We supply handling equipment to builders of press brake cells. They want a six-axis arm that feeds sheet to the brake, keeps hold of it while the bend swings it up, and then stacks it. It is to come with its vacuum gripper.

1. Volume: 400 a year. Works cost aim: €9,000 each with gripper, without the control cabinet.
2. Payload 20 kg at the tool flange, gripper included. Reach 1,850 mm from the waist axis to the flange.
3. Tool flange to ISO 9409-1-50-4-M6, as customers will change grippers.
4. The first sheet is steel, 860 x 490 x 1.2 mm. It has ten windows of 95 x 130 mm, in columns at 0, ±146 and ±328 mm from its middle and rows at ±98 mm. It must stay held if air or electricity fails.
5. The waist turns at least 140° each way.
6. Speed at least 100°/s at the waist and 120°/s at shoulder and elbow.
7. Return to a taught point, from the same side, within ±0.1 mm.
8. If the control fails, waist, shoulder and elbow must stop at the end of their travel, from full speed with 20 kg, without breaking.
9. The wrist, air hose aside, is at most 200 mm across, to pass beside the rising sheet.
10. Mass at most 260 kg with gripper. It is craned in as one piece.
11. It stands in a shallow pit, on four M20 anchors in a 310 mm square. Two 12 mm pins stand 220 mm apart, 172 mm in front of the waist axis.
12. Our cabinet feeds 220 V servo motors through heavy-duty plugs of sizes 24 B and 6 B. Air comes at 6 bar in a 6 mm tube.
13. Oil mist and scale dust: IP50 for the body, IP54 for the wrist.

**Design reasoning**

**Reach, and what it costs at the joints**

I start with the arm stretched out level. The shoulder axis stands 170 mm in front of the waist axis and 495 mm up. The upper arm is 730 mm long. The forearm is 815 mm to the wrist centre, on an axis 100 mm above the elbow's, and the hand adds 130 mm. The reach is 170 + 730 + √(815² + 100²) + 130 = 1,851 mm.

In that pose the payload alone, taken at the flange, asks 20 x 9.81 x 1.68 = 330 N m of the shoulder. With the arm's own weight I estimate 890 N m there, 350 N m at the elbow and 33 N m at bend. Roll sees the same 33 N m when the hand is bent sideways, square to the forearm. These figures need weighed parts to confirm them.

A parallel link with the elbow drive on the turret would take about 14 kg off the elbow, or 14 x 9.81 x 0.73 = 100 N m off the shoulder. But such a link folds flat before 180°, and I want 185° of elbow travel. It also adds a rod and bearings to pay for. So the elbow drive sits on its own axis, and the shoulder drive carries it:

- Shoulder: an 11.5 N m motor through 111 to 1 at 0.8 efficiency gives 1,020 N m.
- Elbow: 4 N m x 121 x 0.8 = 387 N m.
- Roll: a 400 W motor, a 2 to 1 belt and a 50 to 1 strain wave reducer, limited by the reducer to 76 N m.
- Bend: 0.64 N m x 1.6 x 81 x 0.7 = 58 N m.
- Twist: the same motor and belt ratio, limited by its reducer to 25 N m. That holds the full 20 kg 127 mm off the axis.

The waist lifts nothing, but it swings about 140 kg m² by my estimate. Its reducer's 980 N m gives 7 rad/s² before the rotor's share. It uses the shoulder's motor, and bend and twist share another, so six axes need four kinds of motor. All three belts use the same type of motor pulley. The cost aim decides this.

The upper arm is a hollow box, bowed outward. At its middle it is about 80 x 130 mm with walls of 8 to 9 mm. The shoulder's peak of 2,550 N m puts about 22 MPa into it. In ductile iron with the same walls it would weigh some 22 kg more, which takes 80 of the 130 N m I have in hand and most of the mass allowance. So the castings beyond the shoulder are aluminium A356. Base and turret are ductile iron, where weight costs no lifting torque.

**Cables through a turning waist**

A motor on the waist axis would be the simplest drive, but it fills the place where the cables should go. An outside loop would have to wrap through 310° in a pit. I stand the motor 120 mm off the axis instead. Its 24-tooth pinion drives a 96-tooth wheel on a hollow 36.75 to 1 reducer, 147 to 1 in all. A steel tube of 44 mm bore takes the 22 mm cable trunk through the middle.

The trunk hangs almost straight between two clamps with about 485 mm between their faces, so 155° of turn twists it by 320° a metre. Each spur gear is thinned by 0.08 mm. At full reach that is 0.16 / 96 / 36.75 x 1,850 = 0.08 mm of lost motion, which a one-sided approach takes out.

Conduit loops carry the cables round shoulder and elbow. Roll is hollow too: the wrist leads run through it inside an acetal sleeve, with 460 mm free to twist. Bend and twist have no electric leads across them. The vacuum line is a coiled hose slung round the forearm.

**A wrist that passes beside the sheet**

Bend and twist motors in the elbow would leave the wrist slimmer, but they need two nested shafts down the forearm. I lay both motors across the wrist housing, one behind the other, each with a belt under a side cover. The housing is 164 mm wide and 173 mm over the cover screws, so the 200 mm limit allows the cheaper layout as long as the wrist's sides are parallel or square to the sheet.

Along the bend axis, the reducer's crossed roller bearing alone locates the wrist body. The ball bearing opposite may slide in its cap, so the two don't fight over length. A mitre pair turns the twist drive through the bend axis, so bending also turns the twist, and the controller must cancel that.

**Holding the sheet**

The webs beside the outer window columns are 87 mm wide and centred 237 mm from the middle. Four 60 mm cups stand there with 13.5 mm to spare on each side. At 0.6 bar of vacuum they hold 130 N each, or 520 N against a 2.8 kg sheet. The valve feeds the ejector when it is at rest, so a power cut keeps the suction on. If the air fails, a non-return valve shuts the vacuum in. All six motors have spring-applied brakes.

**Running into the stops**

Solid polyurethane pads stand 2° past the range and give half their length. I estimate 400 J at the waist, 535 J at the shoulder and 135 J at the elbow. With force rising evenly, the waist sees 2 x 400 / 0.015 = 53 kN. Its 30 mm dog is loaded 31 mm below its socket: 53,000 x 31 / 2,651 mm³ = 620 MPa. That calls for 42CrMo4, hardened and tempered to yield at about 900. The pads lie against cast abutments, so their screws carry none of it. A shoulder stop of 49 kN at 142 mm is 7 kN m, and that torque alone puts about 11 kN in each of two anchors.

**Making and building it**

At 400 a year, die-casting tools for the five aluminium castings won't pay back. So they are sand-cast round cores like the two iron ones, with draft, and milled at the seats. The seats of the shoulder and elbow motors go right through their walls, so that each is cut in one set-up with its reducer's seat. Most flat plates and the brackets are laser-cut, and the round parts turned. The elbow hood is moulded in ABS, because it is a thin double-curved shell. Motors, reducers, belts and the vacuum parts, except the manifold, are bought.

The turret is built up with the waist reducer and bolted to the base from below. Then come the shoulder drive, the upper arm, the elbow and the forearm with its wrist, which already holds its own leads. The valve and ejector go on next, then the floor plate and the main harness, and the connector plate closes the base. For service, a screw through the elbow's top tensions the roll belt, the wrist belts lie under their covers, and plugs reach the grease rooms. The encoder battery sits beside the 220 V socket, so it is changed with the power plug pulled and the 5 V on through the signal plug.

**What holds and what is open**

- Reach: met, 1,851 mm against 1,850. Payload: to be tested, with 130 N m in hand at the shoulder and 37 at the elbow by estimate. The reducers' tilting ratings need confirming too.
- Flange: met, with four M6 threads on a 50 mm circle, a 31.5 mm pilot and a 6 mm dowel. Sixteen screw recesses, each 6 mm wide, notch the 63 mm rim, but 198 - 16 x 6 = 102 mm of it is left, spread all round. So it still centres a gripper that fits over the rim instead of into the pilot.
- Anchors, pins, plugs and air: met, with 22 mm holes in a 310 mm square, 12 mm reamed holes 220 mm apart and 172 mm in front, sockets 24 B and 6 B, and a 6 mm inlet good for 10 bar.
- Sheet: cup positions met; holding through a failure, to be tested.
- Waist travel: met, 155° each way where 140° is asked.
- Speed: to be tested. The drives are set for 110, 140 and 134°/s. But waist and shoulder motors then turn at about 2,700 and 2,600 rpm, while 1.8 kW at 11.5 N m means 1,500 rpm. A stretched, loaded lift at full speed leans on short-time overload. Even at the 120°/s asked, it takes 890 x 2.09 / 0.8 = 2.3 kW. The motor's torque curve and its heating over a work cycle must be checked before release; if they fall short, the shoulder needs a stronger motor.
- Repeatability: to be tested.
- Stops: to be tested. A 48 mm shoulder striker on the upper arm would see an estimated 158 MPa against 165 at yield, too little for a casting that stops a runaway arm. So it is 60 mm wide, and its pads and abutments stand further apart to suit. The stress falls at least with the square of the width, to 158 x (48 / 60)² = 101 MPa.
- Wrist width: met over the sides, 173 mm, but missed from corner to corner, 214 mm. So the wrist must pass the sheet with its sides parallel to it, or square to it, where the housing measures 136 mm. To the sheet in this gripper they are always square, as that lies parallel to the bend axis. Can the buyer's cells also keep to this beside an edge that is already bent up? If not, bend and twist need the dearer shafts down the forearm, and the corners of that wrist must be checked against the 200 mm.
- Mass: met, 234 kg of the 260 allowed. Craning: to be tested, with the arm folded and three M12 lifting eyes in the turret.
- IP50 and IP54: to be tested.
- Cost: not costed. Parts and hours have to be priced against the €9,000 first. Shared motors and pulleys, sand castings and the belt-driven wrist serve it.

The conduit loops flex to radii of about 73 and 59 mm, where 122 is usual, so they will wear sooner, and they carry 220 V leads. Both must be longer before an arm is sold, to bend no tighter than 122 mm. How far they then swing out has to be worked out, above all over the connector box, which the shoulder's loop now clears by only 80 mm. The model still has these short loops, so the usual bend radius is missed.

Some other weak spots are still open. The two bend seats in the wrist are cut from opposite sides, which loads the support bearing, so the misalignment it can bear must be worked out and set as a tolerance. The roll hub's dowel is driven in through the roll bearing; it should be pressed into the hub on the bench instead. Roll, bend and twist have only the controller's limits, and with this gripper bend must stay within 100° when the rails lie along the forearm. If the control fails, roll can tear its 220 V leads, bend can drive the rails into the forearm, and twist can tear off the vacuum hose. All three need stops, or limit switches that cut the drives, and the model has neither yet.

design.py (build123d, millimetres) builds the pieces and their assembly, and ends with product, the parts list, where each made piece names the folder of its shop programs. Its other words: bodies: what moves as one, the first standing still; joins: how the copies of a body hold; joints: a tree, each at 0 in the pose drawn; couples: gears, screws, belts and cables; cables: drawn only; order: each copy with the way it comes from, and how far; show: about six seconds of the product at work; stands: false if it is held, hung or bolted down; mounted: what a wall, door or bench holds; yearly: how many are made in a year; spec: the ratings, loads, sizes and flows of such a product; drives: what moves each axis; tools: tool points with their payload; harnesses: wires and cables with their ends, holds and runs, cut to length. Part 1 of 5:

FILE: design.py
"""Six-axis press brake tending arm, 20 kg at 1,850 mm, with its vacuum gripper."""
import functools
import math
from bisect import bisect
from collections import namedtuple
from itertools import accumulate

from build123d import *


# A group of holes. way: where their face looks; level: its coordinate; points: the other two coordinates.
# kind: drill, tap or ream (through), blind, blind tap, blind ream, port (tapped at its mouth), bore, seal bore (it leads an O-ring in), face. sink: diameter and height of a counterbore over the level.
Holes = namedtuple("Holes", "way level points d depth kind sink pitch", defaults=("drill", None, None))
# A turned shape along z: where it starts, then (diameter, end) for each step outside and inside. nose, tail: diameter and length of a taper at its far end and at its start.
Round = namedtuple("Round", "start outside inside edge nose tail", defaults=((), 0.5, None, None))
Cycloid = namedtuple("Cycloid", "od pcd screws m body flange0 flange1 length out_d out_pcd out_screws out_m bore")
Hat = namedtuple("Hat", "od pcd m wide length spline_d spline_pcd cup_d")
Servo = namedtuple("Servo", "frame length flange pilot pilot_h pcd m shaft shaft_l key_w key_h end_m sockets")
Belt = namedtuple("Belt", "teeth driver driven centres")
# The two stops of a joint: the face that they lie on, the striker's circle, diameter and angles at the ends of the range, a pad's width, length and height, its screw's seat, and the abutment's inner and outer length.
Stop = namedtuple("Stop", "way level centre r striker ends pad seat back")
CENTRE = [(0, 0)]


def polar(radius, angle, about=(0, 0)):
    return about[0] + radius * math.cos(math.radians(angle)), about[1] + radius * math.sin(math.radians(angle))


def circle_of(count, pcd, about=(0, 0), start=0):
    return [polar(pcd / 2, start + 360 * k / count, about) for k in range(count)]


def four_fours(pcd, start=0):
    """The sixteen screws of a circular spline, in four groups."""
    return [p for k, p in enumerate(circle_of(20, pcd, start=start)) if k % 5]


def grid(us, vs):
    return [(u, v) for u in us for v in vs]


def corners(xs, ys, r):
    """The four corner circles of a rounded rectangle."""
    return [(xs[0] + r, ys[0] + r, r), (xs[1] - r, ys[0] + r, r), (xs[1] - r, ys[1] - r, r), (xs[0] + r, ys[1] - r, r)]


def flat_point(place, x=0, y=0):
    return tuple((place * Pos(x, y)).position)[:2]


def pad_places(stop):
    """The two pads of a stop on their face, each with its y away from the striker."""
    aside = OVERRUN + math.degrees(math.asin((stop.striker + stop.pad[1]) / 2 / stop.r))
    return [Pos(*stop.centre) * Rot(0, 0, angle + s * aside) * Pos(stop.r, 0) * Rot(0, 0, 90 - 90 * s) for angle, s in zip(stop.ends, (1, -1))]


def pad_taps(stop):
    return Holes(stop.way, stop.level, [flat_point(place, 0, stop.pad[1] / 2 - PAD_SCREW) for place in pad_places(stop)], 6, 14, "blind tap")


# ---- Standards
PITCH = {3: 0.5, 4: 0.7, 5: 0.8, 6: 1, 8: 1.25, 10: 1.5, 12: 1.75}
CLEAR = {3: 3.4, 4: 4.5, 5: 5.5, 6: 6.6, 8: 9, 10: 11, 12: 13.5}
CAP_HEAD = {3: (5.5, 2.5), 4: (7, 3), 5: (8.5, 4), 6: (10, 5), 8: (13, 6), 10: (16, 8), 12: (18, 10)}  # ISO 4762: head, key
BUTTON_HEAD = {3: (5.7, 1.65, 2), 4: (7.6, 2.2, 2.5), 5: (9.5, 2.75, 3), 6: (10.5, 3.3, 4), 8: (14, 4.4, 5)}  # ISO 7380: head, height, key
G18, G18_PITCH, G14, G14_PITCH = 9.73, 0.907, 13.16, 1.337  # ISO 228 pipe threads
PLAY, CLOSE_PLAY = 0.04, 0.01  # taken off every spigot, and off those that centre a wave generator
SLIP, JOURNAL = 0.02, 0.01  # G7 seats in which an outer ring slides, and k6 journals of bearings
SEAT = 0.04  # milled seats over 100 across are cut to the middle of H8
SHOULDER_WASHER, ELBOW_WASHER, PLATE_WASHER = (24, 13, 2.5), (20, 10.5, 2), (15, 5.3, 2)  # ISO 7089 M12 and M10, DIN 7349 M5
TUBE_WASHERS = (16, 8.4, 1.6), (12, 6.4, 1.6)  # ISO 7089 M8 and M6
LEAD_IN, SEAL_LEAD_IN = 0.5, (2.2, 20)  # for a 3 mm O-ring: length, degrees
SPONGE_T, SPONGE_SET = 1.5, 1  # the gaskets of hood and covers are soft closed-cell nitrile sponge (ASTM D1056 2B1), and their screws are locked
DRAFT = 1.5
SLOPE = math.tan(math.radians(DRAFT))

# ---- Axes and pose
SHOULDER_OUT, SHOULDER_UP, UPPER_ARM, ELBOW_OFFSET, FOREARM, HAND = 170, 495, 730, 100, 815, 130
LEAN, RISE, ROLL, BEND, TWIST = 27, 27, -53, 61, 102
J2, J3, J4, J5 = (SHOULDER_OUT, SHOULDER_UP), (UPPER_ARM, 0), (0, ELBOW_OFFSET), (FOREARM, 0)
RANGES = dict(J1=(-155, 155), J2=(-140, 65), J3=(-75, 110), J4=(-180, 180), J5=(-115, 115), J6=(-360, 360))
ARM_PIN, WRIST_PIN = 8, 4  # at each joint's zero two reamed holes line up, and take a setting pin

# ---- Bought drive units, to catalogue sizes
WAIST_GEAR = Cycloid(250, 230, 12, 12, 208, 30, 55, 73, 176, 140, 10, 12, 72)
SHOULDER_GEAR = Cycloid(244, 224, 12, 12, 200, 25, 50, 70, 176, 140, 12, 12, 42)
ELBOW_GEAR = Cycloid(190, 175, 16, 8, 160, 14, 34, 65, 130, 100, 10, 10, 36)
BEND_GEAR = Hat(110, 102, 4, 24, 34, 85, 77, 61)
TWIST_GEAR = Hat(90, 84, 3, 20, 28.5, 70, 62, 49)
ROLL_OD, ROLL_FLANGE, ROLL_PCD, ROLL_BODY, ROLL_DEPTH = 147, 11, 132, 115, 32.5
ROLL_OUT, ROLL_OUT_D, ROLL_OUT_PCD, ROLL_IN, ROLL_IN_D, ROLL_IN_PCD, ROLL_SHAFT, ROLL_BORE = 25, 97, 72, 39.5, 54, 45, 44, 36
SERVO_130 = Servo(130, 216, 12, 110, 6, 145, 8, 22, 55, 8, 3, 8, (150, 150))
SERVO_80 = Servo(80, 190, 10, 70, 3, 90, 6, 19, 40, 6, 2.5, 6, (140, 140))
SERVO_60 = Servo(60, 120, 7, 50, 3, 70, 4, 14, 30, 5, 2, 0, (62, 86))
SERVO_60_SHORT = Servo(60, 100, 7, 50, 3, 70, 4, 14, 30, 5, 2, 0, (62, 79))
STATOR_SEAMS, STATOR_GROOVES, STATOR_GROOVE, SEAM = (26, 128), (-30, -18, -6, 6, 18, 30), (6, 2.5), 1  # the ribbed stator of frame 130, between its end shields
BELT_PITCH, BELT_W, BELT_BACK, BELT_LAND = 5, 9, 1.17, 0.57  # HTD 5M
BELT_TOOTH = [(0.55, 1.94), (1.05, 1.6), (1.4, 0.95), (1.55, 0)]
GROOVE_W, GROOVE_DEPTH = 3.2, 2.16
ROLL_BELT, BEND_BELT, TWIST_BELT = Belt(65, 20, 40, 86.02), Belt(70, 20, 32, 109.58), Belt(95, 20, 32, 172.24)
PULLEY_SEAT, PULLEY_HUB, PULLEY_FACE = 5, 11, 11  # on a motor's shaft, from its flange
BELT_LINE = PULLEY_SEAT + PULLEY_HUB + 1 + PULLEY_FACE / 2
MITRE_MODULE, MITRE_TEETH, MITRE_FACE, MITRE_FRONT, MITRE_BACK, MITRE_BACKLASH = 1.5, 20, 6, 13, 32, 0.08
# Past its range each main joint meets a solid polyurethane pad, which lies against a cast abutment and gives half its length
# From full speed with 20 kg at full reach, gears and rotor counted in: J1 400 J in 15 mm (53 kN), J2 535 J with the arm's fall in 22 mm (49 kN), J3 135 J in 15 mm (18 kN).
OVERRUN, PAD_SCREW, ABUTMENT_ROOT = 2, 9.5, 6  # degrees; from the pad's back to the screw that keeps it in place; the fillet that its chamfer clears
DOWEL_D, DOWEL_L = 6, 16

# ---- Cable clamps and their brackets
HOLDER_PITCH, HOLDER_FOOT, HOLDER_LOW, HOLDER_HIGH, HOLDER_HALF = 30, 5, 27, 50, 8
CONDUIT_D, TRUNK_D, BUNDLE_D, BRANCH_D, SUPPLY_D = 35, 22, 18, 9, 6  # bores that grip the conduit, the trunk, what goes on to the arm, the shoulder motor's leads and the air hose
CONDUIT_SOCKET, CONDUIT_INSERT = 24, 12  # each conduit ends in a socket; behind it a slit rubber insert grips the cables themselves
CONDUIT_END = HOLDER_HALF - CONDUIT_INSERT
CLIP_D, CLIP_W, CLIP_BAND, CLIP_EYE, CLIP_LEGS, CLIP_PLATE_T = 10, 12, 2.3, 7.5, 1.6, 3  # rubber-lined P-clips, and the sheet that carries them
BRACKET_W, BRACKET_T, BRACKET_R, BRACKET_FOOT, BRACKET_OVER, RIM_SLANT = 40, 5, 7.5, 40, 26, 45
BRACKET_MID, TRUNK_BRACKET_MID, MAST_MID = 42, 61, 205  # heights of the clamps
MAST_TIES, MAST_SLOT, MAST_BRIDGE = (160, 90), (5, 8, 1.5), 9


def clip_axis(d):
    """From a P-clip's screw to the middle of its bundle."""
    return 0, -d / 2 - CLIP_EYE, d / 2 + CLIP_BAND


def bracket_holes(mid):
    return dict(foot=Holes("+Z", BRACKET_T, grid((-26,), (-11, 11)), 6.6, BRACKET_T),
                holder=Holes("+X", 0, grid((0,), (mid - HOLDER_PITCH / 2, mid + HOLDER_PITCH / 2)), 5, BRACKET_T, "tap"))


BRACKET_HOLES = dict(bracket_holes(BRACKET_MID), slanted=Holes("+X", 0, circle_of(2, HOLDER_PITCH, (0, BRACKET_MID), 90 + RIM_SLANT), 5, BRACKET_T, "tap"))
TRUNK_BRACKET_HOLES, MAST_HOLES = bracket_holes(TRUNK_BRACKET_MID), bracket_holes(MAST_MID)
MAST_SLOTS = grid([s * (MAST_BRIDGE + MAST_SLOT[0]) / 2 for s in (-1, 1)], MAST_TIES)

# ---- Base, which stands in a pit
FOOT, FOOT_T, BASE_D, BASE_H, BASE_WALL, DECK_UNDER, WELL_FLOOR, WAIST_Z = 380, 22, 350, 283, 10, 208, 230, 232
BOX_FACE, BOX_W, BOX_H, PANEL_Z, PANEL_WINDOW = -280, 246, 190, 101, (200, 130)
FLOOR_D, FLOOR_T, FLOOR_RECESS, FLOOR_OPENING, FLOOR_CLIP_X = 308, 5, 9, 270, -56
TRUNK_BRACKET = Rot(0, 0, 180) * Pos(-HOLDER_HIGH, 0, FLOOR_RECESS)  # its clamp stands on the waist's axis
FOOT_OUTLINE, BOX_OUTLINE = corners((-FOOT / 2, FOOT / 2), (-FOOT / 2, FOOT / 2), 30), corners((BOX_FACE - 6, -60), (-BOX_W / 2, BOX_W / 2), 12)
TUBE_D, TUBE_BORE, TUBE_PILOT, TUBE_LEAD_IN, TUBE_BUSH_BORE = 50, 44, 56, (2.5, 30), 38  # the O-ring's lead-in: length, degrees
WAIST_STOP = Stop("+Z", WELL_FLOOR, (0, 0), 141, 30, [180 + a for a in RANGES["J1"][::-1]], (28, 30, 48), 38, None)
WAIST_ZERO, ZERO_RIB, ZERO_EAR = [(-176, 0)], corners((-185, -163), (-11, 11), 5), [(-176, 0, 10), (-150, 0, 24)]
DRAIN_Z, DRAIN_R = 219, (48, 170)  # the old grease leaves from under the waist reducer
PANEL, PANEL_T, GASKET_T, GASKET_SET = (228, 158), 4, 1, 0.8  # its solid gasket is squeezed by a fifth
PANEL_SCREWS = grid((-107, 0, 107), (-72, 72))
BASE_HOLES = dict(
    pilot=Holes("+Z", WAIST_Z + 3, CENTRE, WAIST_GEAR.out_d + SEAT, 3, "bore"),
    tube_bore=Holes("+Z", WAIST_Z, CENTRE, TUBE_PILOT, WAIST_Z - DECK_UNDER, "bore"),
    dowel=Holes("+Z", WAIST_Z, [(-WAIST_GEAR.out_pcd / 2, 0)], DOWEL_D, 9, "blind ream"),
    anchors=Holes("+Z", FOOT_T - 1, grid((-155, 155), (-155, 155)), 22, FOOT_T - 1, sink=(40, 1)),  # M20 anchor bolts
    buffers=pad_taps(WAIST_STOP),
    zero=Holes("+Z", BASE_H, WAIST_ZERO, ARM_PIN, 12, "blind ream"),
    sump=Holes("+Z", WAIST_Z, [(DRAIN_R[0] - 5, 0)], 20, WAIST_Z - DRAIN_Z + 5, "face"),
    drain=Holes("+X", DRAIN_R[1], [(0, DRAIN_Z)], 10, DRAIN_R[1] - DRAIN_R[0], "port", None, 1),
    earth=Holes("+Z", BOX_H - 1, [(-250, 85)], 5, BASE_WALL - 1, "tap", (14, 1)),  # bare face for the earth lead of the site
    recess=Holes("-Z", 0, CENTRE, FLOOR_D + 2, FLOOR_RECESS, "bore"),
    floor=Holes("-Z", FLOOR_RECESS, circle_of(6, 290, start=30), 5, FOOT_T - FLOOR_RECESS, "tap"),
    pins=Holes("-Z", 0, grid((172,), (-110, 110)), 12, FOOT_T, "ream"),  # locating pins of the foundation
    levelling=Holes("-Z", 0, grid((-110, 110), (-172, 172)), 8, FOOT_T, "tap"),
    output=Holes("-Z", DECK_UNDER + 1, circle_of(WAIST_GEAR.out_screws, WAIST_GEAR.out_pcd, start=18), 13.5, WAIST_Z - DECK_UNDER - 1, sink=(20, 1)),
    tube_face=Holes("-Z", DECK_UNDER, CENTRE, 90, 1, "face"),
    tube=Holes("-Z", DECK_UNDER + 1, circle_of(4, 72, start=45), 5, 10, "blind tap"),
    panel=Holes("-X", BOX_FACE, [(y, PANEL_Z + z) for y, z in PANEL_SCREWS], 5, 12, "tap"))
POWER_AT, SIGNAL_AT, AIR_AT, EARTH_AT, BOND_AT, BOARD_AT = (-28, -36), (72, 20), (82, -46), (56, -50), (43, -6), (-28, 32)
POWER_CUT, SIGNAL_CUT, SOCKET_W, SOCKET_FLANGE, SOCKET_IN = 112, 52, 35, 4, 20  # heavy-duty housings 24 B and 6 B
BOARD, BOARD_CORNER, BOARD_T, STANDOFF = (132, 56), 3, 1.6, 10
BOARD_SCREWS, CELL_RIVETS = grid((-61, 0, 61), (-23, 23)), [(-53.25, 15), (-6.75, 3)]
PANEL_HOLES = dict(
    rim=Holes("-Z", 0, PANEL_SCREWS, 5.5, PANEL_T),
    air=Holes("-Z", 0, [AIR_AT], 14.5, PANEL_T),
    sockets=Holes("-Z", 0, grid((POWER_AT[0] - 65, POWER_AT[0] + 65), (POWER_AT[1] - 16, POWER_AT[1] + 16))
                  + grid((SIGNAL_AT[0] - 16, SIGNAL_AT[0] + 16), (SIGNAL_AT[1] - 35, SIGNAL_AT[1] + 35)), 4, PANEL_T, "tap"),
    board=Holes("-Z", 0, [(BOARD_AT[0] + u, BOARD_AT[1] + v) for u, v in BOARD_SCREWS], 3, PANEL_T, "tap"),
    earth=Holes("-Z", 0, [EARTH_AT, BOND_AT], 5, PANEL_T, "tap"))
EARTH_STUD, EARTH_WASHER, EARTH_LUG = "ISO7380 M5x16", 0.6, 0.8
FLOOR_HOLES = dict(
    rim=Holes("-Z", 0, BASE_HOLES["floor"].points, 5.5, FLOOR_T),
    clip=Holes("+Z", FLOOR_T, [(FLOOR_CLIP_X, -clip_axis(TRUNK_D)[1])], 5, FLOOR_T, "tap"),
    bracket=Holes("+Z", FLOOR_T, [flat_point(TRUNK_BRACKET, *p) for p in BRACKET_HOLES["foot"].points], 6, FLOOR_T, "tap"))

# ---- Turret
TURRET_Z, TURRET_TOP, RIM_D, RIM_T, DRUM_R = WAIST_Z + WAIST_GEAR.flange1, 365, 340, 16, 130
CHEEK_R, CHEEK_BACK, CHEEK_FRONT, SHOULDER_SEAT, SHOULDER_MOTOR, MOTOR_RECESS = 130, 36, 30, -40, 10, 200
SHOULDER_Y = SHOULDER_SEAT - SHOULDER_GEAR.flange1
SHOULDER_MOTOR_WALL = 24  # the motor's seat goes right through, in line with the reducer's
CHEEK_EARS, CHEEK_LUG, CHEEK_LUG_Y, SHOULDER_ZERO_R = [(*polar(140, a, J2), 22) for a in (169, -64)], (18, 152), (24, 6), 147
SHOULDER_STOP = Stop("-Y", -CHEEK_BACK, J2, 142, 60, [90 + a for a in RANGES["J2"][::-1]], (28, 44, 48), 38, (54, 48))
SHOULDER_STOP_ROOM = corners((11, 300), (280, 600), 4)  # the rear abutment keeps off the trunk
SPUR_MODULE, PINION_TEETH, WHEEL_TEETH, BACKLASH, WHEEL_Z, WHEEL_W = 2, 24, 96, 0.08, 315, 20  # the backlash comes off each gear, and lasts until the centres close by 0.22
WAIST_MOTOR_ANGLE = 120
WAIST_MOTOR = polar(SPUR_MODULE * (PINION_TEETH + WHEEL_TEETH) / 2, WAIST_MOTOR_ANGLE)
DRUM = [(0, 0, DRUM_R), (*WAIST_MOTOR, 88), (-22, 0, DRUM_R)]
GEAR_ROOM_TOP, WHEEL_BEARING_Z = 341, 337
WHEEL_SEAT_DEPTH = 10.5  # the wheel bearing is tight on the centre gear; its outer ring slides in the turret, with 0.5 to spare
BOOT_Z, BOOT_D, BOOT_NECK, BOOT_H = TURRET_TOP + 4, TUBE_D + 6, TRUNK_D + 3, 24  # the boot is plugged into the turret's top
# The stop dog drops in from above, through a boss that holds 73 of its length; a washer over its head keeps it, and an M8 thread draws it out
DOG, DOG_BOSS, DOG_HEAD, DOG_SEAT, DOG_KEEPER = (-WAIST_STOP.r, 0), 50, 36, TURRET_TOP - 5, 23
CHEEK_EYE, CHEEK_EYE_Z, EYE_PAD, EYE_ROOM = (SHOULDER_OUT + 52, 0), SHOULDER_UP + 118, (50, 22, 20), (50, 10)  # the pad's foot, height and taper; the spot face in which the ring turns
CHEEK_POCKET = [(82, 336, 14), (130, 336, 14), (175, 362, 12), (80, 402, 12)]  # cores out the root of the cheek
RIM_BRACKET_R, RIM_BRACKET_ANGLE = 140, 215
TRUNK_TOP = (-14, -8)  # the trunk leans away from the cheek
MAST = Pos(*TRUNK_TOP) * Pos(-HOLDER_HIGH, 0, TURRET_TOP)
TURRET_BRACKETS = [MAST, Rot(0, 0, RIM_BRACKET_ANGLE) * Pos(RIM_BRACKET_R, 0, TURRET_TOP)]
TURRET_HOLES = dict(
    waist_bore=Holes("-Z", TURRET_Z, CENTRE, WAIST_GEAR.body + SEAT, 20, "seal bore"),
    bearing=Holes("-Z", WHEEL_BEARING_Z, CENTRE, 78 + SLIP, WHEEL_SEAT_DEPTH, "bore"),
    seal=Holes("-Z", WHEEL_BEARING_Z + WHEEL_SEAT_DEPTH, CENTRE, 72, 20 - WHEEL_SEAT_DEPTH, "bore"),
    boot=Holes("-Z", WHEEL_BEARING_Z + 20, CENTRE, BOOT_D, BOOT_Z - WHEEL_BEARING_Z - 20, "bore"),
    waist=Holes("-Z", TURRET_Z, circle_of(WAIST_GEAR.screws, WAIST_GEAR.pcd, start=15), 12, 18, "blind tap"),
    dog=Holes("-Z", TURRET_Z, [DOG], WAIST_STOP.striker, BOOT_Z - TURRET_Z, "bore"),
    waist_zero=Holes("-Z", TURRET_Z, WAIST_ZERO, ARM_PIN, RIM_T + 3, "ream"),
    fixture=Holes("-Z", TURRET_Z, [polar(156, a) for a in (55, 235, 305)], 6.6, RIM_T + 3),  # these hold the casting on the mill
    # Three level seats for DIN 580 M12 eyes. The arm is hoisted folded, J2 at -15 and J3 at -75 degrees: the slings run free and no eye carries over 140 kg
    eyes=Holes("+Z", TURRET_TOP, [(56, 97), (-10, -112)], 12, 23, "blind tap", (32, 4)),
    eye_face=Holes("+Z", CHEEK_EYE_Z + EYE_ROOM[1], [CHEEK_EYE], *EYE_ROOM, "face"),
    cheek_eye=Holes("+Z", CHEEK_EYE_Z, [CHEEK_EYE], 12, 23, "blind tap"),
    dog_seat=Holes("+Z", BOOT_Z, [DOG], DOG_HEAD + 1, BOOT_Z - DOG_SEAT, "face"),
    keeper=Holes("+Z", TURRET_TOP, [polar(DOG_KEEPER, 0, DOG)], 5, 12, "blind tap", (16, 4)),
    earth=Holes("+Z", TURRET_TOP + 1, [(-12, -50)], 5, 10, "blind tap", (32, 3)),
    motor_face=Holes("+Z", TURRET_TOP + 4, [WAIST_MOTOR], 170, 4, "face"),
    bracket_faces=Holes("+Z", TURRET_TOP + 4, [tuple((b * Pos(-BRACKET_FOOT / 2, 0)).position)[:2] for b in TURRET_BRACKETS], 60, 4, "face"),
    motor_bore=Holes("+Z", TURRET_TOP, [WAIST_MOTOR], SERVO_130.pilot + SEAT, 8, "bore"),
    waist_motor=Holes("+Z", TURRET_TOP, circle_of(4, SERVO_130.pcd, WAIST_MOTOR, WAIST_MOTOR_ANGLE + 45), 8, 15, "blind tap"),
    brackets=Holes("+Z", TURRET_TOP, [tuple((b * Pos(*p)).position)[:2] for b in TURRET_BRACKETS for p in BRACKET_HOLES["foot"].points], 6, 12, "blind tap"),
    waist_plugs=Holes("+Z", TURRET_TOP, [polar(85, 232), polar(85, 262)], 10, TURRET_TOP - GEAR_ROOM_TOP, "port", (18, 4), 1),
    shoulder_bore=Holes("-Y", SHOULDER_SEAT, [J2], SHOULDER_GEAR.body + SEAT, 22, "seal bore"),
    shoulder=Holes("-Y", SHOULDER_SEAT, circle_of(SHOULDER_GEAR.screws, SHOULDER_GEAR.pcd, J2, 15), 12, 23, "blind tap"),
    buffers=pad_taps(SHOULDER_STOP),
    shoulder_zero=Holes("-Y", -CHEEK_LUG_Y[0], [polar(SHOULDER_ZERO_R, 90, J2)], ARM_PIN, sum(CHEEK_LUG_Y), "ream"),
    recess_face=Holes("+Y", SHOULDER_MOTOR + 3, [J2], 184, 3, "face"),
    recess_bore=Holes("+Y", SHOULDER_MOTOR, [J2], SERVO_130.pilot + SEAT, SHOULDER_MOTOR_WALL, "bore"),
    shoulder_motor=Holes("+Y", SHOULDER_MOTOR, circle_of(4, SERVO_130.pcd, J2, 45), 8, 15, "blind tap"),
    clip=Holes("+Y", CHEEK_FRONT, [polar(112, 143, J2)], 5, 10, "blind tap"),
    shoulder_plugs=Holes("+Y", SHOULDER_MOTOR, circle_of(2, 160, J2, 90), 10, SHOULDER_MOTOR_WALL, "port", None, 1))
WHEEL = Round(0, [(SPUR_MODULE * (WHEEL_TEETH + 2), WHEEL_W)], [(66, WHEEL_W)])
WHEEL_HOLES = dict(screws=Holes("+Z", WHEEL_W - 7, circle_of(6, 86), 6.6, WHEEL_W - 7, sink=(11, 7)), grease=Holes("+Z", WHEEL_W, circle_of(4, 150, start=45), 6.6, WHEEL_W))
PINION_W = 22
PINION = Round(8, [(34, 51.5 - PINION_W), (SPUR_MODULE * (PINION_TEETH + 2), 51.5), (34, 55.5)], [(SERVO_130.shaft, 55.5)], 0.3)
PINION_WASHER = Round(0, [(30, 6)], [(8.5, 6)], 0.4)  # it spans the pinion's bore, and runs beside the reducer's case
CABLE_TUBE = Round(-6, [(86, 0), (TUBE_PILOT - PLAY, 20), (TUBE_D, 164)], [(TUBE_BORE, 164)], nose=(46.4, 5))  # it enters its seal with the taper of DIN 3760
TUBE_GROOVE = (52.8, 8.6, 11.4)
CABLE_TUBE_HOLES = dict(screws=Holes("-Z", -6, BASE_HOLES["tube"].points, 5.5, 6))
STOP_DOG = Round(WELL_FLOOR + 4, [(WAIST_STOP.striker - 0.02, DOG_SEAT), (DOG_HEAD, TURRET_TOP)])  # 620 MPa at the sole in the worst stop; it yields at 900
STOP_DOG_HOLES = dict(puller=Holes("+Z", TURRET_TOP, CENTRE, 8, 16, "blind tap"))

# ---- Upper arm: x along it, y0 outer side, y1 inner side, z0 front, z1 back, fullness, parting
ARM_SKIN = [(-112, -150, -92, -112, 112, 6, 0), (12, -166, -92, -111, 111, 6, 0), (60, -173, -91, -104, 104, 6, 0), (120, -182, -90, -91, 91, 5.5, 0),
            (200, -192, -97, -78, 78, 5, 0), (300, -199, -111, -70, 70, 5, 0), (356, -200, -116, -67, 67, 5, 0), (420, -199, -119, -65, 65, 5, 0), (520, -191, -117, -63, 63, 5, 0),
            (590, -182, -111, -64, 64, 5, 0), (660, -171, -105, -72, 72, 5.5, 0), (720, -160, -103, -81, 81, 6, 0), (811, -146, -102, -81, 81, 6, 0)]
ARM_ENDS = dict(start=(112, "y"), end=(81, "y"))
ARM_ROOM = [(55, -163, -117, -44, 44, 4, 0), (95, -168, -116, -58, 58, 4, 0), (140, -174, -116, -72, 72, 4.5, 0), (200, -182, -118, -69, 69, 4.5, 0),  # the wall is 25 thick under the shoulder's striker
            (300, -189, -120, -61, 61, 4.5, 0), (420, -189, -128, -56, 56, 4.5, 0), (520, -181, -126, -54, 54, 4.5, 0), (590, -172, -120, -54, 54, 4.5, 0),
            (640, -165, -123, -48, 48, 4, 0), (690, -157, -124, -34, 34, 4, 0)]
ARM_RECESS_R, ARM_RECESS_Y, HEAD_RECESS, HEAD_RECESS_Y = 88, -114, [(UPPER_ARM, 0, 66), (UPPER_ARM - 56, 0, 28)], -122
ELBOW_SEAT = -66
ELBOW_Y = ELBOW_SEAT - ELBOW_GEAR.flange1
ARM_BOSSES, ARM_FACE, ARM_HOLDERS, ARM_PAD_Y, ARM_WINDOW = (200, 150), -198, (215, 495), -130, (100, 50)
ELBOW_HALF, ELBOW_ZERO_R, ARM_EARTH = 70, 115, (ARM_HOLDERS[0] + 31, 0)
ELBOW_STOP = Stop("-Y", -ELBOW_HALF, (0, 0), 113, 30, [-90 - a for a in RANGES["J3"]], (28, 30, 24), 18, (36, 26))
ELBOW_STOP_ROOM = corners((-150, 150), (-50, 108), 4)  # the rear abutment stays under the cover
# The strikers widen away from their joints, so that each flank lies flat on its pad: the stop, x, tip, way and length of the rib, radius of the heel's corners
ARM_LUGS = [(SHOULDER_STOP, SHOULDER_STOP.r, -42, 1, 45, 16), (ELBOW_STOP, UPPER_ARM - ELBOW_STOP.r, -74, -1, 30, 13)]
LUG_ROOT, LUG_TIP, LUG_HEEL, LUG_FILLET = -118, 12, 2, 8
NAMEPLATE, NAMEPLATE_X, NAMEPLATE_T, NAMEPLATE_CORNER, NAMEPLATE_SCREWS, BOW_R = (466, 74), 356, 1.5, 10, ((-213, 213), (-23, 23)), 1500
BOW = Pos(NAMEPLATE_X, ARM_FACE + BOW_R, 0)  # the centre about which the arm's outer side is bowed
SEAT_HALF = NAMEPLATE[0] / 2 + 3
SEAT_DROP = BOW_R - math.sqrt(BOW_R ** 2 - SEAT_HALF ** 2)
NAMEPLATE_ENDS = [BOW * Rot(0, 0, math.degrees(x / BOW_R)) for x in NAMEPLATE_SCREWS[0]]
NAMEPLATE_TAPS = Holes("-Y", -BOW_R, grid((0,), NAMEPLATE_SCREWS[1]), 5, 11, "tap")
ARM_HOLES = dict(
    shoulder_pilot=Holes("+Y", SHOULDER_Y + 3, CENTRE, SHOULDER_GEAR.out_d + SEAT, 3, "bore"),
    elbow_pilot=Holes("+Y", ELBOW_Y + 3, [J3], ELBOW_GEAR.out_d + SEAT, 3, "bore"),
    shoulder_dowel=Holes("+Y", SHOULDER_Y, [(SHOULDER_GEAR.out_pcd / 2, 0)], DOWEL_D, 9, "blind ream"),
    elbow_dowel=Holes("+Y", ELBOW_Y, [(UPPER_ARM + ELBOW_GEAR.out_pcd / 2, 0)], DOWEL_D, 9, "blind ream"),
    shoulder_zero=Holes("+Y", ARM_LUGS[0][2], [(SHOULDER_ZERO_R, 0)], ARM_PIN, 10, "blind ream"),
    elbow_zero=Holes("+Y", ARM_LUGS[1][2], [(UPPER_ARM - ELBOW_ZERO_R, 0)], ARM_PIN, 10, "blind ream"),
    shoulder=Holes("-Y", SHOULDER_Y - 22, circle_of(SHOULDER_GEAR.out_screws, SHOULDER_GEAR.out_pcd, start=15), 13.5, 22, sink=(25, 2)),
    elbow=Holes("-Y", ELBOW_Y - 14, circle_of(ELBOW_GEAR.out_screws, ELBOW_GEAR.out_pcd, J3, 18), 11, 14, sink=(21, 8)),
    pads=Holes("-Y", ARM_PAD_Y - 2, [(x, 0) for x in ARM_HOLDERS], 48, 2, "face"),
    holders=Holes("-Y", ARM_PAD_Y, [(x + s * HOLDER_PITCH / 2, 0) for x in ARM_HOLDERS for s in (-1, 1)], 5, 36, "port"),
    earth=Holes("-Y", ARM_PAD_Y, [ARM_EARTH], 5, 10, "blind tap", (16, 2)),
    lower_mounts=Holes("-Y", -176, grid((100,), (-36, 36)), 6, 12, "tap", (13, 5)),
    upper_mounts=Holes("-Y", -173, grid((630,), (-34, 34)), 6, 11, "tap", (13, 5)))

# ---- Elbow housing: origin on J3, x along the forearm
ELBOW_REAR, ELBOW_FRONT, ELBOW_TOP, ELBOW_WALL, ELBOW_EDGE = -10, 212, 235, 8, 14
ELBOW_BARREL, ELBOW_CHIN, ELBOW_CORNER = 104, (182, 55, 30), 24
ELBOW_MOTOR, NOSE_X, NOSE_D = -15, 228, 154
ELBOW_MOTOR_WALL = 18  # the motor's seat goes right through, in line with the reducer's
HOOD_Y, HOOD_WALL, HOOD_LOBE = 85, 3, (108, 88, 40)
HOOD_RIM = [(0, 0, 100), HOOD_LOBE]
HOOD_ROWS = [(0, 88, 139, 28), (12, 87.3, 133.5, 28.4), (25, 86.5, 127, 29), (50, 85, 111, 32), (75, 83, 92, 36), (98, 80, 72, 39), (115, 76, 56, 40), (128, 69, 44, 37), (136, 60, 37, 31),
             (140, 48, 32, 22)]  # height, radius, reach and radius of the lobe
HOOD_SCREWS = [*(polar(94, a) for a in (110, 183, 255, 328)), *(polar(34, a, HOOD_LOBE) for a in (-15, 93))]
PORT, PORT_Y, PORT_D, GLAND_L, GLAND_CONE = (55, 152), -76, 90, 38, (42, 28)
GLAND_END = GLAND_L - CONDUIT_SOCKET
REAR_FACE, REAR_Z, REAR_COVER, REAR_WINDOW, REAR_COVER_T = -14, 172, (128, 124), (102, 100), 5
REAR_PAD = corners((-REAR_COVER[0] / 2, REAR_COVER[0] / 2), (REAR_Z - REAR_COVER[1] / 2, REAR_Z + REAR_COVER[1] / 2), 14)
REAR_SCREWS = grid((-57, 57), (-42, 42))
VALVE_PAD, VALVE_PAD_D, VALVE_BRACKET = (85, 0), 82, Pos(85, 9, ELBOW_TOP + 2) * Rot(0, 0, 90)
ROLL_SEAT = 250
ROLL_MOTOR_X, ROLL_MOTOR_Z, PLATE_T = 170, ELBOW_OFFSET + ROLL_BELT.centres, 5
ROLL_PLATE, ROLL_PLATE_SCREWS, ROLL_PLATE_SEAT = (96, 60), grid((-41, 41), (-5, 20)), ELBOW_FRONT - 4
ROLL_PLATE_T, ROLL_PLATE_TAB, JACK_PAD_D = 8, (20, 35), 24  # a screw through the top wall draws the plate up by its tab and tensions the belt
JACK = (ROLL_MOTOR_X + ROLL_PLATE_T / 2, 0)
LEDGE_X, LEDGE_BACK, LEDGE_STOCK, LEDGE_PAD_D = ROLL_MOTOR_X + ROLL_PLATE_T, 3, 2.5, 16  # the plate slides on four pads, which are faced from the rear
LEDGE_PADS = [(y, ROLL_MOTOR_Z + z) for y, z in ROLL_PLATE_SCREWS]
# The link plate holds the wrist's harness on the elbow's side of J4, with its plugs and earth lugs
LINK_PLATE, LINK_Y, LINK_CLIP_X, LINK_X, LINK_TIE_X, LINK_ZS = [(38, 66, 10), (80, 33, 8), (118, 46, 10), (118, 108, 10), (38, 108, 10)], -7, 118, 66, 38, (80, 104)
LINK_TAB, LINK_TAB_W, LINK_TAB_L, LINK_NOTCH, LINK_NOTCH_AT = (46, 127), 16, 24, (6, 6, 1), 15  # the leads of J3 and J4 are tied to a bent tab, round its notches
LINK_TOP = sum(LINK_PLATE[-1][1:])
LINK_PLATE_HOLES = dict(
    housing=Holes("-Z", 0, [(61, 61), (80, 33)], 5.5, CLIP_PLATE_T),
    clip=Holes("-Z", 0, [(LINK_CLIP_X, ELBOW_OFFSET + clip_axis(CLIP_D)[1])], 5, CLIP_PLATE_T, "tap"),
    earth=Holes("-Z", 0, [(94, 54), (112, 68)], 5, CLIP_PLATE_T, "tap"))
ELBOW_HOLES = dict(
    seat=Holes("-Y", -ELBOW_HALF - 2, CENTRE, ELBOW_GEAR.od + 4, ELBOW_HALF + 2 + ELBOW_SEAT, "face"),
    bore=Holes("-Y", ELBOW_SEAT, CENTRE, ELBOW_GEAR.body + SEAT, ELBOW_MOTOR - ELBOW_MOTOR_WALL - ELBOW_SEAT, "seal bore"),
    reducer=Holes("-Y", ELBOW_SEAT, circle_of(ELBOW_GEAR.screws, ELBOW_GEAR.pcd, start=11.25), 8, 18, "blind tap"),
    fixture=Holes("-Y", ELBOW_SEAT + 18, circle_of(ELBOW_GEAR.screws, ELBOW_GEAR.pcd, start=11.25)[:3], 6.6, 37),  # these go on through, to hold the casting on the mill
    buffers=pad_taps(ELBOW_STOP),
    zero=Holes("-Y", -ELBOW_HALF, [(0, -ELBOW_ZERO_R)], ARM_PIN, ELBOW_HALF + 6, "ream"),
    port=Holes("-Y", PORT_Y, [PORT], 44, 15, "bore"),
    gland=Holes("-Y", PORT_Y, circle_of(4, 72, PORT, 45), 5, 14, "tap"),
    motor_face=Holes("+Y", ELBOW_MOTOR + 3, CENTRE, 140, 3, "face"),
    motor_bore=Holes("+Y", ELBOW_MOTOR, CENTRE, SERVO_80.pilot, ELBOW_MOTOR_WALL, "bore"),
    motor=Holes("+Y", ELBOW_MOTOR, circle_of(4, SERVO_80.pcd), 6, 11.5, "blind tap"),
    plugs=Holes("+Y", ELBOW_MOTOR, circle_of(2, 108, start=135), 10, ELBOW_MOTOR_WALL, "port", None, 1),
    hood=Holes("+Y", HOOD_Y, HOOD_SCREWS, 4, 10, "blind tap"),
    link_plate=Holes("+Y", LINK_Y - CLIP_PLATE_T, LINK_PLATE_HOLES["housing"].points, 5, 11, "blind tap", (15, 3)),
    roll_bore=Holes("+X", NOSE_X, [J4], ROLL_BODY + SEAT, 12, "bore"),
    roll=Holes("+X", NOSE_X, circle_of(12, ROLL_PCD, J4), 5, 14, "blind tap"),
    nose_fixture=Holes("+X", NOSE_X - 14, circle_of(12, ROLL_PCD, J4)[2:5], 4.2, 11),  # these go on through as well
    plate=Holes("+X", ROLL_PLATE_SEAT, LEDGE_PADS, 8, ROLL_PLATE_SEAT - LEDGE_X, sink=(18, 8)),  # wide, to tension the belt
    plate_pads=Holes("-X", LEDGE_X - LEDGE_STOCK, LEDGE_PADS, LEDGE_PAD_D + 3, LEDGE_STOCK, "face"),
    jack=Holes("+Z", ELBOW_TOP + 2, [JACK], 4.5, ELBOW_WALL + 3),
    cover=Holes("-X", REAR_FACE, [(y, REAR_Z + z) for y, z in REAR_SCREWS], 4, 9, "blind tap"),
    valve=Holes("+Z", ELBOW_TOP + 2, [tuple((VALVE_BRACKET * Pos(*p)).position)[:2] for p in BRACKET_HOLES["foot"].points], 6, 11, "tap"))
REAR_GLANDS = [(-18, -32), (18, -32)]
REAR_COVER_HOLES = dict(rim=Holes("+Z", REAR_COVER_T, REAR_SCREWS, 4.5, REAR_COVER_T), grommets=Holes("+Z", REAR_COVER_T, REAR_GLANDS, 13, REAR_COVER_T))

# ---- Forearm: x along J4, measured from J3
ROLL_FACE, TUBE_START, NECK_X = ROLL_SEAT + ROLL_OUT, 289, 582
ROLL_COLLAR = Round(NOSE_X, [(NOSE_D + 2, TUBE_START - 2)], [(ROLL_BODY, ROLL_SEAT), (ROLL_OD + 1, TUBE_START - 2)])
ROLL_COLLAR_HOLES = dict(
    screws=Holes("-Z", NOSE_X, circle_of(12, ROLL_PCD), 5.5, ROLL_SEAT - NOSE_X),
    zero=Holes("+Y", ROLL_COLLAR.outside[0][0] / 2, [(0, ROLL_FACE + 6)], WRIST_PIN, 5, "ream"))
ROLL_HUB = Round(ROLL_FACE - 2, [(146, TUBE_START), (90 - PLAY, TUBE_START + 4)], [(ROLL_OUT_D, ROLL_FACE), (34, TUBE_START + 4)])
TUBE_PCDS, TUBE_SEATS, TUBE_POCKETS = (124, 90), (303, 571), ((24, 53.5, 4), (18, 38.5, 3))  # pockets: width, floor radius, corner
ROLL_HUB_HOLES = dict(
    output=Holes("+Z", ROLL_FACE + 12, circle_of(12, ROLL_OUT_PCD), 5.5, 12, sink=(10, 6)),
    forearm=Holes("+Z", TUBE_START, circle_of(6, TUBE_PCDS[0]), 8, 16, "tap"),
    dowel=Holes("+Z", TUBE_START, [(0, 55)], DOWEL_D, 8, "blind ream"),
    zero=Holes("+Y", ROLL_HUB.outside[0][0] / 2, ROLL_COLLAR_HOLES["zero"].points, WRIST_PIN, 6, "blind ream"),
    sleeve=Holes("+Z", TUBE_START + 4, circle_of(3, 44), 3, 7, "blind tap"))
SLEEVE = Round(176, [(33.9, TUBE_START + 4), (52, TUBE_START + 8)], [(28, TUBE_START + 8)], 1)
SLEEVE_HOLES = dict(screws=Holes("+Z", TUBE_START + 8, ROLL_HUB_HOLES["sleeve"].points, 3.4, 4))
TUBE_SKIN = [(148, 297), (134, 308), (114, 326), (104, 352), (98, 400), (90, 460), (81, 515), (78, 540), (84, 558), (106, 575)]  # diameter, x
TUBE_ROOM = [(85, 335), (83, 400), (76, 460), (68, 505), (62, 525)]
NECK_PILOT = 72
TUBE_HOLES = dict(
    pilot=Holes("-X", TUBE_START, CENTRE, 90, 7, "bore"),
    rear=Holes("-X", TUBE_START, circle_of(6, TUBE_PCDS[0]), 9, TUBE_SEATS[0] - TUBE_START),
    rear_dowel=Holes("-X", TUBE_START, ROLL_HUB_HOLES["dowel"].points, DOWEL_D, 9, "blind ream"),
    front=Holes("+X", NECK_X, circle_of(6, TUBE_PCDS[1]), 6.6, NECK_X - TUBE_SEATS[1]),
    front_dowel=Holes("+X", NECK_X, [(0, 43)], DOWEL_D, 7, "blind ream"))

# ---- Wrist housing
FORK_HALF, FORK_REAR, FORK_R, FORK_RIM, COVER_T = 82, (668, 59), 68, 12, 2
FORK_BLEND, FORK_PAD, FORK_PAD_Z = (8, 3), corners((645, 685), (-20, 20), 6), 63  # the blend's radius, and how far beyond the covers' faces it would end
FORK_OUTLINE = [(FORK_REAR[0], 0, FORK_REAR[1]), (FOREARM, 0, FORK_R)]
FORK_NECK = [(NECK_X - 3, -53, 53, -53, 53, 2, 0), (590, -57, 57, -53, 53, 2.2, 0), (606, -71, 71, -54, 54, 3.2, 0), (630, -78, 78, -55, 55, 4, 0), (680, -79, 79, -55, 55, 4, 0)]
FORK_GAP, FORK_ROOT, CHEEK_FACES, CHEEK_BOSS, BAY_FLOOR = 52, [(722, 64), (743, 36)], (-29, 50), 66, 60
MOTOR_DECK, MOTOR_ROOM_X, PLATE_SCREWS = 51, 602, grid((658, 674), (-38, 38))
PLUG_WAY = (682, 728)  # here each motor goes in with its plugs on
# The neck bracket holds the harness on the forearm's side of J4; the forearm slides over it
NECK_FLOOR, NECK_TURN, NECK_BRACKET, NECK_BRACKET_W, NECK_BRACKET_H = NECK_X + 5, 30, (4, 26), 24, 49
NECK_BRACKET_HOLES = dict(
    foot=Holes("+Z", CLIP_PLATE_T, grid((19,), (-6, 6)), 4.5, CLIP_PLATE_T),
    clip=Holes("-X", NECK_BRACKET[0], [(6, 41)], 5, CLIP_PLATE_T, "tap"),
    earth=Holes("-X", NECK_BRACKET[0], [(6, 26)], 5, CLIP_PLATE_T, "tap"))
BEND_MOTOR_X, TWIST_MOTOR_X = FOREARM - BEND_BELT.centres, FOREARM - TWIST_BELT.centres
BEND_SEAT, SUPPORT_SEAT, SUPPORT_BORE, BEND_ZERO = -36, 58, 94, (60.5, 45)
COVER_SCREWS = [(FORK_REAR[0] - 52.5, 0), *grid((FORK_REAR[0],), (-52.5, 52.5)), *grid((FOREARM,), (-61.5, 61.5)), (FOREARM + 61.5, 0)]

FORK_HOLES = dict(
    neck=Holes("-X", NECK_X, CENTRE, NECK_PILOT, NECK_FLOOR - NECK_X, "bore"),
    bracket=Holes("-X", NECK_FLOOR, [flat_point(Rot(0, 0, -NECK_TURN), *p) for p in NECK_BRACKET_HOLES["foot"].points], 4, 11, "tap"),
    forearm=Holes("-X", NECK_X, TUBE_HOLES["front"].points, 6, 14, "blind tap"),
    dowel=Holes("-X", NECK_X, TUBE_HOLES["front_dowel"].points, DOWEL_D, 10, "blind ream"),
    bend_bore=Holes("-Y", -BAY_FLOOR, [J5], BEND_GEAR.od + SEAT, BAY_FLOOR + BEND_SEAT, "bore"),
    spline_bore=Holes("-Y", BEND_SEAT, [J5], BEND_GEAR.spline_d + 2, 8, "bore"),
    bend=Holes("-Y", BEND_SEAT, circle_of(12, BEND_GEAR.pcd, J5, 15), 4, CHEEK_FACES[0] - BEND_SEAT, "tap"),
    right_cover=Holes("-Y", -FORK_HALF, COVER_SCREWS, 3, 8, "blind tap"),
    support_face=Holes("+Y", BAY_FLOOR, [J5], 110, BAY_FLOOR - SUPPORT_SEAT, "face"),
    support_bore=Holes("+Y", SUPPORT_SEAT, [J5], SUPPORT_BORE, 9, "bore"),
    support=Holes("+Y", SUPPORT_SEAT, circle_of(6, 102, J5, 30), 4, SUPPORT_SEAT - CHEEK_FACES[1], "tap"),
    left_cover=Holes("+Y", FORK_HALF, COVER_SCREWS, 3, 8, "blind tap"),
    zero=Holes("+Y", FORK_HALF, [polar(*BEND_ZERO, J5)], WRIST_PIN, FORK_HALF - CHEEK_FACES[1], "ream"),
    right_plate=Holes("-Y", -MOTOR_DECK, PLATE_SCREWS, 4, 8.5, "blind tap", (14, 2)),
    left_plate=Holes("+Y", MOTOR_DECK, PLATE_SCREWS, 4, 8.5, "blind tap", (14, 2)))
WRIST_PLATE_SLOTS, SLOT_TRAVEL = grid((15, 31.3, 47.5), (-38, 38)), 2.5  # each motor uses two of the three pairs
MOTOR_PLATE_HOLES = dict(motor=Holes("+Z", PLATE_T, circle_of(4, SERVO_60.pcd, start=45), 4, PLATE_T, "tap"))
ROLL_PLATE_HOLES = dict(
    motor=MOTOR_PLATE_HOLES["motor"]._replace(level=ROLL_PLATE_T, depth=ROLL_PLATE_T),
    housing=Holes("+Z", ROLL_PLATE_T, ROLL_PLATE_SCREWS, 5, ROLL_PLATE_T, "tap"),
    jack=Holes("+Y", ROLL_PLATE_TAB[1], [(0, ROLL_PLATE_T / 2)], 4, 10, "tap"))

# ---- Wrist body: origin at the wrist centre, x along J6
WRIST_R, WRIST_SIDES, WRIST_NOSE_D, WRIST_NOSE, NOSE_RELIEF = 65, (-28, 49), 96, 79, 70
SPLINE_FACE, TRUNNION_SEAT = BEND_SEAT - BEND_GEAR.wide + BEND_GEAR.length, 43
END_CAP = (40, 7)  # it shuts the J5 reducer's own grease off from the mitre gears
WRIST_HOLES = dict(
    relief=Holes("-Y", -WRIST_NOSE_D / 2 - 1, CENTRE, 2 * NOSE_RELIEF, WRIST_NOSE_D / 2 + 1 + WRIST_SIDES[0], "face"),
    pilot=Holes("-Y", WRIST_SIDES[0], CENTRE, BEND_GEAR.spline_d, SPLINE_FACE - WRIST_SIDES[0], "bore"),
    spline=Holes("-Y", SPLINE_FACE, four_fours(BEND_GEAR.spline_pcd), 4.5, 7),
    end_cap=Holes("+Y", SPLINE_FACE + END_CAP[1], CENTRE, END_CAP[0], END_CAP[1], "bore"),
    recess=Holes("+Y", WRIST_SIDES[1], CENTRE, 92, WRIST_SIDES[1] - TRUNNION_SEAT, "bore"),
    bore=Holes("+Y", TRUNNION_SEAT, CENTRE, 62, 11, "bore"),
    access=Holes("+Y", TRUNNION_SEAT, four_fours(BEND_GEAR.spline_pcd), 7.5, TRUNNION_SEAT - SPLINE_FACE - 6, "face"),
    trunnion=Holes("+Y", TRUNNION_SEAT, circle_of(4, 78), 4, 10, "tap"),
    zero=Holes("+Y", WRIST_SIDES[1], [polar(*BEND_ZERO)], WRIST_PIN, 6, "blind ream"),
    # The room is three quarters full of fluid grease, which covers the mitre gears however the wrist lies
    drain=Holes("+Z", WRIST_R, CENTRE, 10, 10, "tap", None, 1),
    fill=Holes("-Z", -WRIST_R, CENTRE, 10, 10, "tap", None, 1),
    nose=Holes("+X", WRIST_NOSE, CENTRE, 40, 31, "bore"),
    twist=Holes("+X", WRIST_NOSE, circle_of(12, TWIST_GEAR.pcd, start=15), 3, 6, "blind tap"))

# ---- Turned pieces of the wrist, measured from the wrist centre
# Each input shaft runs in two 6901 bearings between a lip and a circlip. Its end screw clamps hub, inner rings and spacer against its collar, and its journal ends short of the hub.
# A lip seal between the bearings runs on the spacer, whose track is hardened and plunge-ground, with a taper at each end to lead the lip on.
BEARING_6901, BEARING_6808, BEARING_6812 = (12, 24, 6), (40, 52, 7), (60, 78, 10)
SIDE_BEARINGS, NOSE_BEARINGS, CLIP_GROOVE = (44, 64), (32, 52), (25.2, 1.3)
SPACER, SHAFT_SEAL, SHORT = Round(0, [(15, 8)], [(12.05, 8)], 0.2, nose=(13.8, 1.5), tail=(13.8, 1.5)), (15, 24, 7), 0.5
END_WASHER = (14, 4.3, 2.5)  # hard spring steel: it spans the hub's bore under the screw's 3 kN at 450 MPa
CAP_FACE = BEND_GEAR.wide - BEND_SEAT
BEND_CAP = Round(42, [(34, CAP_FACE - 2), (BEND_GEAR.cup_d - CLOSE_PLAY, CAP_FACE), (109.5, 64), (93, 67)], [(20, SIDE_BEARINGS[0]), (24, 67)])
BEND_CAP_HOLES = dict(screws=Holes("+Z", 64, circle_of(12, BEND_GEAR.pcd, start=15), 4.5, 4))
TRUNNION = Round(38, [(62 - PLAY, TRUNNION_SEAT), (91, 51), (43, 54), (40 + JOURNAL, 67)], [(20, SIDE_BEARINGS[0]), (24, 67)])
TRUNNION_HOLES = dict(screws=Holes("+Z", 47, WRIST_HOLES["trunnion"].points, 4.5, 4, sink=(8, 4)))
SUPPORT_CAP = Round(53, [(SUPPORT_BORE - PLAY, SUPPORT_SEAT), (109.5, 62), (93, 66)], [(BEARING_6808[1] + SLIP, 62), (48, 66)])  # the outer ring slides, with 1 to spare: only the reducer locates J5
SUPPORT_CAP_HOLES = dict(screws=Holes("+Z", 62, circle_of(6, 102, start=30), 4.5, 4))
TWIST_SEAT = WRIST_NOSE + 5
TWIST_FACE = TWIST_SEAT + TWIST_GEAR.length
TWIST_CAP = Round(29, [(32, 69), (40 - PLAY, WRIST_NOSE), (TWIST_GEAR.od - 0.2, TWIST_SEAT), (TWIST_GEAR.cup_d - CLOSE_PLAY, TWIST_SEAT + 2)], [(24, NOSE_BEARINGS[1]), (20, TWIST_SEAT + 2)])
TWIST_CAP_HOLES = dict(screws=Holes("+Z", TWIST_SEAT, WRIST_HOLES["twist"].points, 3.4, 5))
TWIST_COLLAR = Round(WRIST_NOSE + 0.5, [(98, 122)], [(TWIST_GEAR.od + 0.1, TWIST_SEAT + TWIST_GEAR.wide), (76, 122)])
TWIST_COLLAR_HOLES = dict(
    screws=Holes("+Z", 114, WRIST_HOLES["twist"].points, 3.4, 10, sink=(6, 8)),
    zero=Holes("+X", TWIST_COLLAR.outside[0][0] / 2, [(0, TWIST_FACE + 3.5)], WRIST_PIN, 12, "ream"))
TOOL_FLANGE = Round(TWIST_FACE - 2, [(75, HAND - 7), (63, HAND)], [(TWIST_GEAR.spline_d, TWIST_FACE)])  # ISO 9409-1-50-4-M6
TOOL_FLANGE_HOLES = dict(
    pilot=Holes("+Z", HAND, CENTRE, 31.5, 6, "bore"),
    spline=Holes("+Z", TWIST_FACE + 6, four_fours(TWIST_GEAR.spline_pcd, 45), 3.4, 6, sink=(6, HAND - TWIST_FACE - 6)),
    tool=Holes("+Z", HAND, circle_of(4, 50, start=45), 6, 10, "blind tap"),
    dowel=Holes("+Z", HAND, [(25, 0)], DOWEL_D, 8, "blind ream"),
    zero=Holes("+Y", TOOL_FLANGE.outside[0][0] / 2, TWIST_COLLAR_HOLES["zero"].points, WRIST_PIN, 4, "blind ream"),
    relief=Holes("-Z", TWIST_FACE, CENTRE, 16, 5, "face"))
SHAFT_END, KEY = 10 - 0.02, (3, 10)
PULLEY_END, PULLEY_WEB = MOTOR_DECK + BELT_LINE + PULLEY_FACE / 2, 76.5
BEND_SHAFT = Round(27.5, [(SHAFT_END, 41), (15, SIDE_BEARINGS[0]), (12 + JOURNAL, SIDE_BEARINGS[1] - SHORT), (SHAFT_END, 76)], edge=0.3)
CROSS_SHAFT = Round(MITRE_FRONT + 0.5, [(SHAFT_END, MITRE_BACK), (15, SIDE_BEARINGS[0]), (12 + JOURNAL, SIDE_BEARINGS[1] - SHORT), (SHAFT_END, 76)], edge=0.3)
TWIST_SHAFT = Round(MITRE_FRONT + 0.5, [(SHAFT_END, MITRE_BACK + SHORT), (12 + JOURNAL, NOSE_BEARINGS[1]), (15, TWIST_FACE - 15), (SHAFT_END, TWIST_FACE - 1.5)], edge=0.3)
BEND_KEYS, CROSS_KEYS, TWIST_KEYS, KEY_SEAT = (34, 70), (23, 70), (23, 104), 3.2


def pulley_d(teeth):
    return round(teeth * BELT_PITCH / math.pi - 2 * BELT_LAND, 2)


WRIST_PULLEY = Round(SIDE_BEARINGS[1], [(15.5, PULLEY_END - PULLEY_FACE), (pulley_d(BEND_BELT.driven), PULLEY_END)], [(10, PULLEY_WEB), (16, PULLEY_END)], 0.3)
ROLL_PULLEY_X = ROLL_MOTOR_X + BELT_LINE - PULLEY_FACE / 2
ROLL_PULLEY = Round(ROLL_PULLEY_X, [(pulley_d(ROLL_BELT.driven), ROLL_PULLEY_X + PULLEY_FACE), (57.5, ROLL_SEAT - ROLL_IN + 3)],
                    [(ROLL_BORE, ROLL_SEAT - ROLL_IN), (ROLL_IN_D, ROLL_SEAT - ROLL_IN + 3)], 0.3)
ROLL_PULLEY_HOLES = dict(screws=Holes("-Z", ROLL_PULLEY_X, circle_of(6, ROLL_IN_PCD), 4.5, ROLL_SEAT - ROLL_IN - ROLL_PULLEY_X))

# ---- Gripper: z out of the tool flange, x along the rails
ADAPTER, ADAPTER_T = (130, 138), 10
RAIL, RAIL_L, RAIL_Y, RAIL_SLOT, RAIL_LIP, RAIL_BORE = 30, 760, 54, 8.2, 2.2, 6.8  # 30 x 30 profile, slot 8
BAR, BAR_T, BAR_X, CUP_Y, CUP_D = (310, 30), 8, 237, 136, 60  # the cups stand in the middle of the sheet's webs
BAR_Z = ADAPTER_T + RAIL
STEM_TOP, STEM_END, CUP_H = 10, 108, 24
ADAPTER_HOLES = dict(
    flange=Holes("+Z", ADAPTER_T - 2, TOOL_FLANGE_HOLES["tool"].points, 6.6, ADAPTER_T - 2, sink=(11, 2)),
    dowel=Holes("-Z", 0, TOOL_FLANGE_HOLES["dowel"].points, DOWEL_D, ADAPTER_T, "ream"),
    rails=Holes("-Z", 2, grid((-52, 52), (-RAIL_Y, RAIL_Y)), 6.6, ADAPTER_T - 2, sink=(11, 2)))
BAR_HOLES = dict(rails=Holes("+Z", BAR_T, grid((0,), (-RAIL_Y, RAIL_Y)), 6.6, BAR_T), stems=Holes("+Z", BAR_T, grid((0,), (-CUP_Y, CUP_Y)), 14.5, BAR_T))
MANIFOLD, MANIFOLD_X, MANIFOLD_PORTS = (124, 22, 26), 20, (-36, -18, 0, 18, 36)
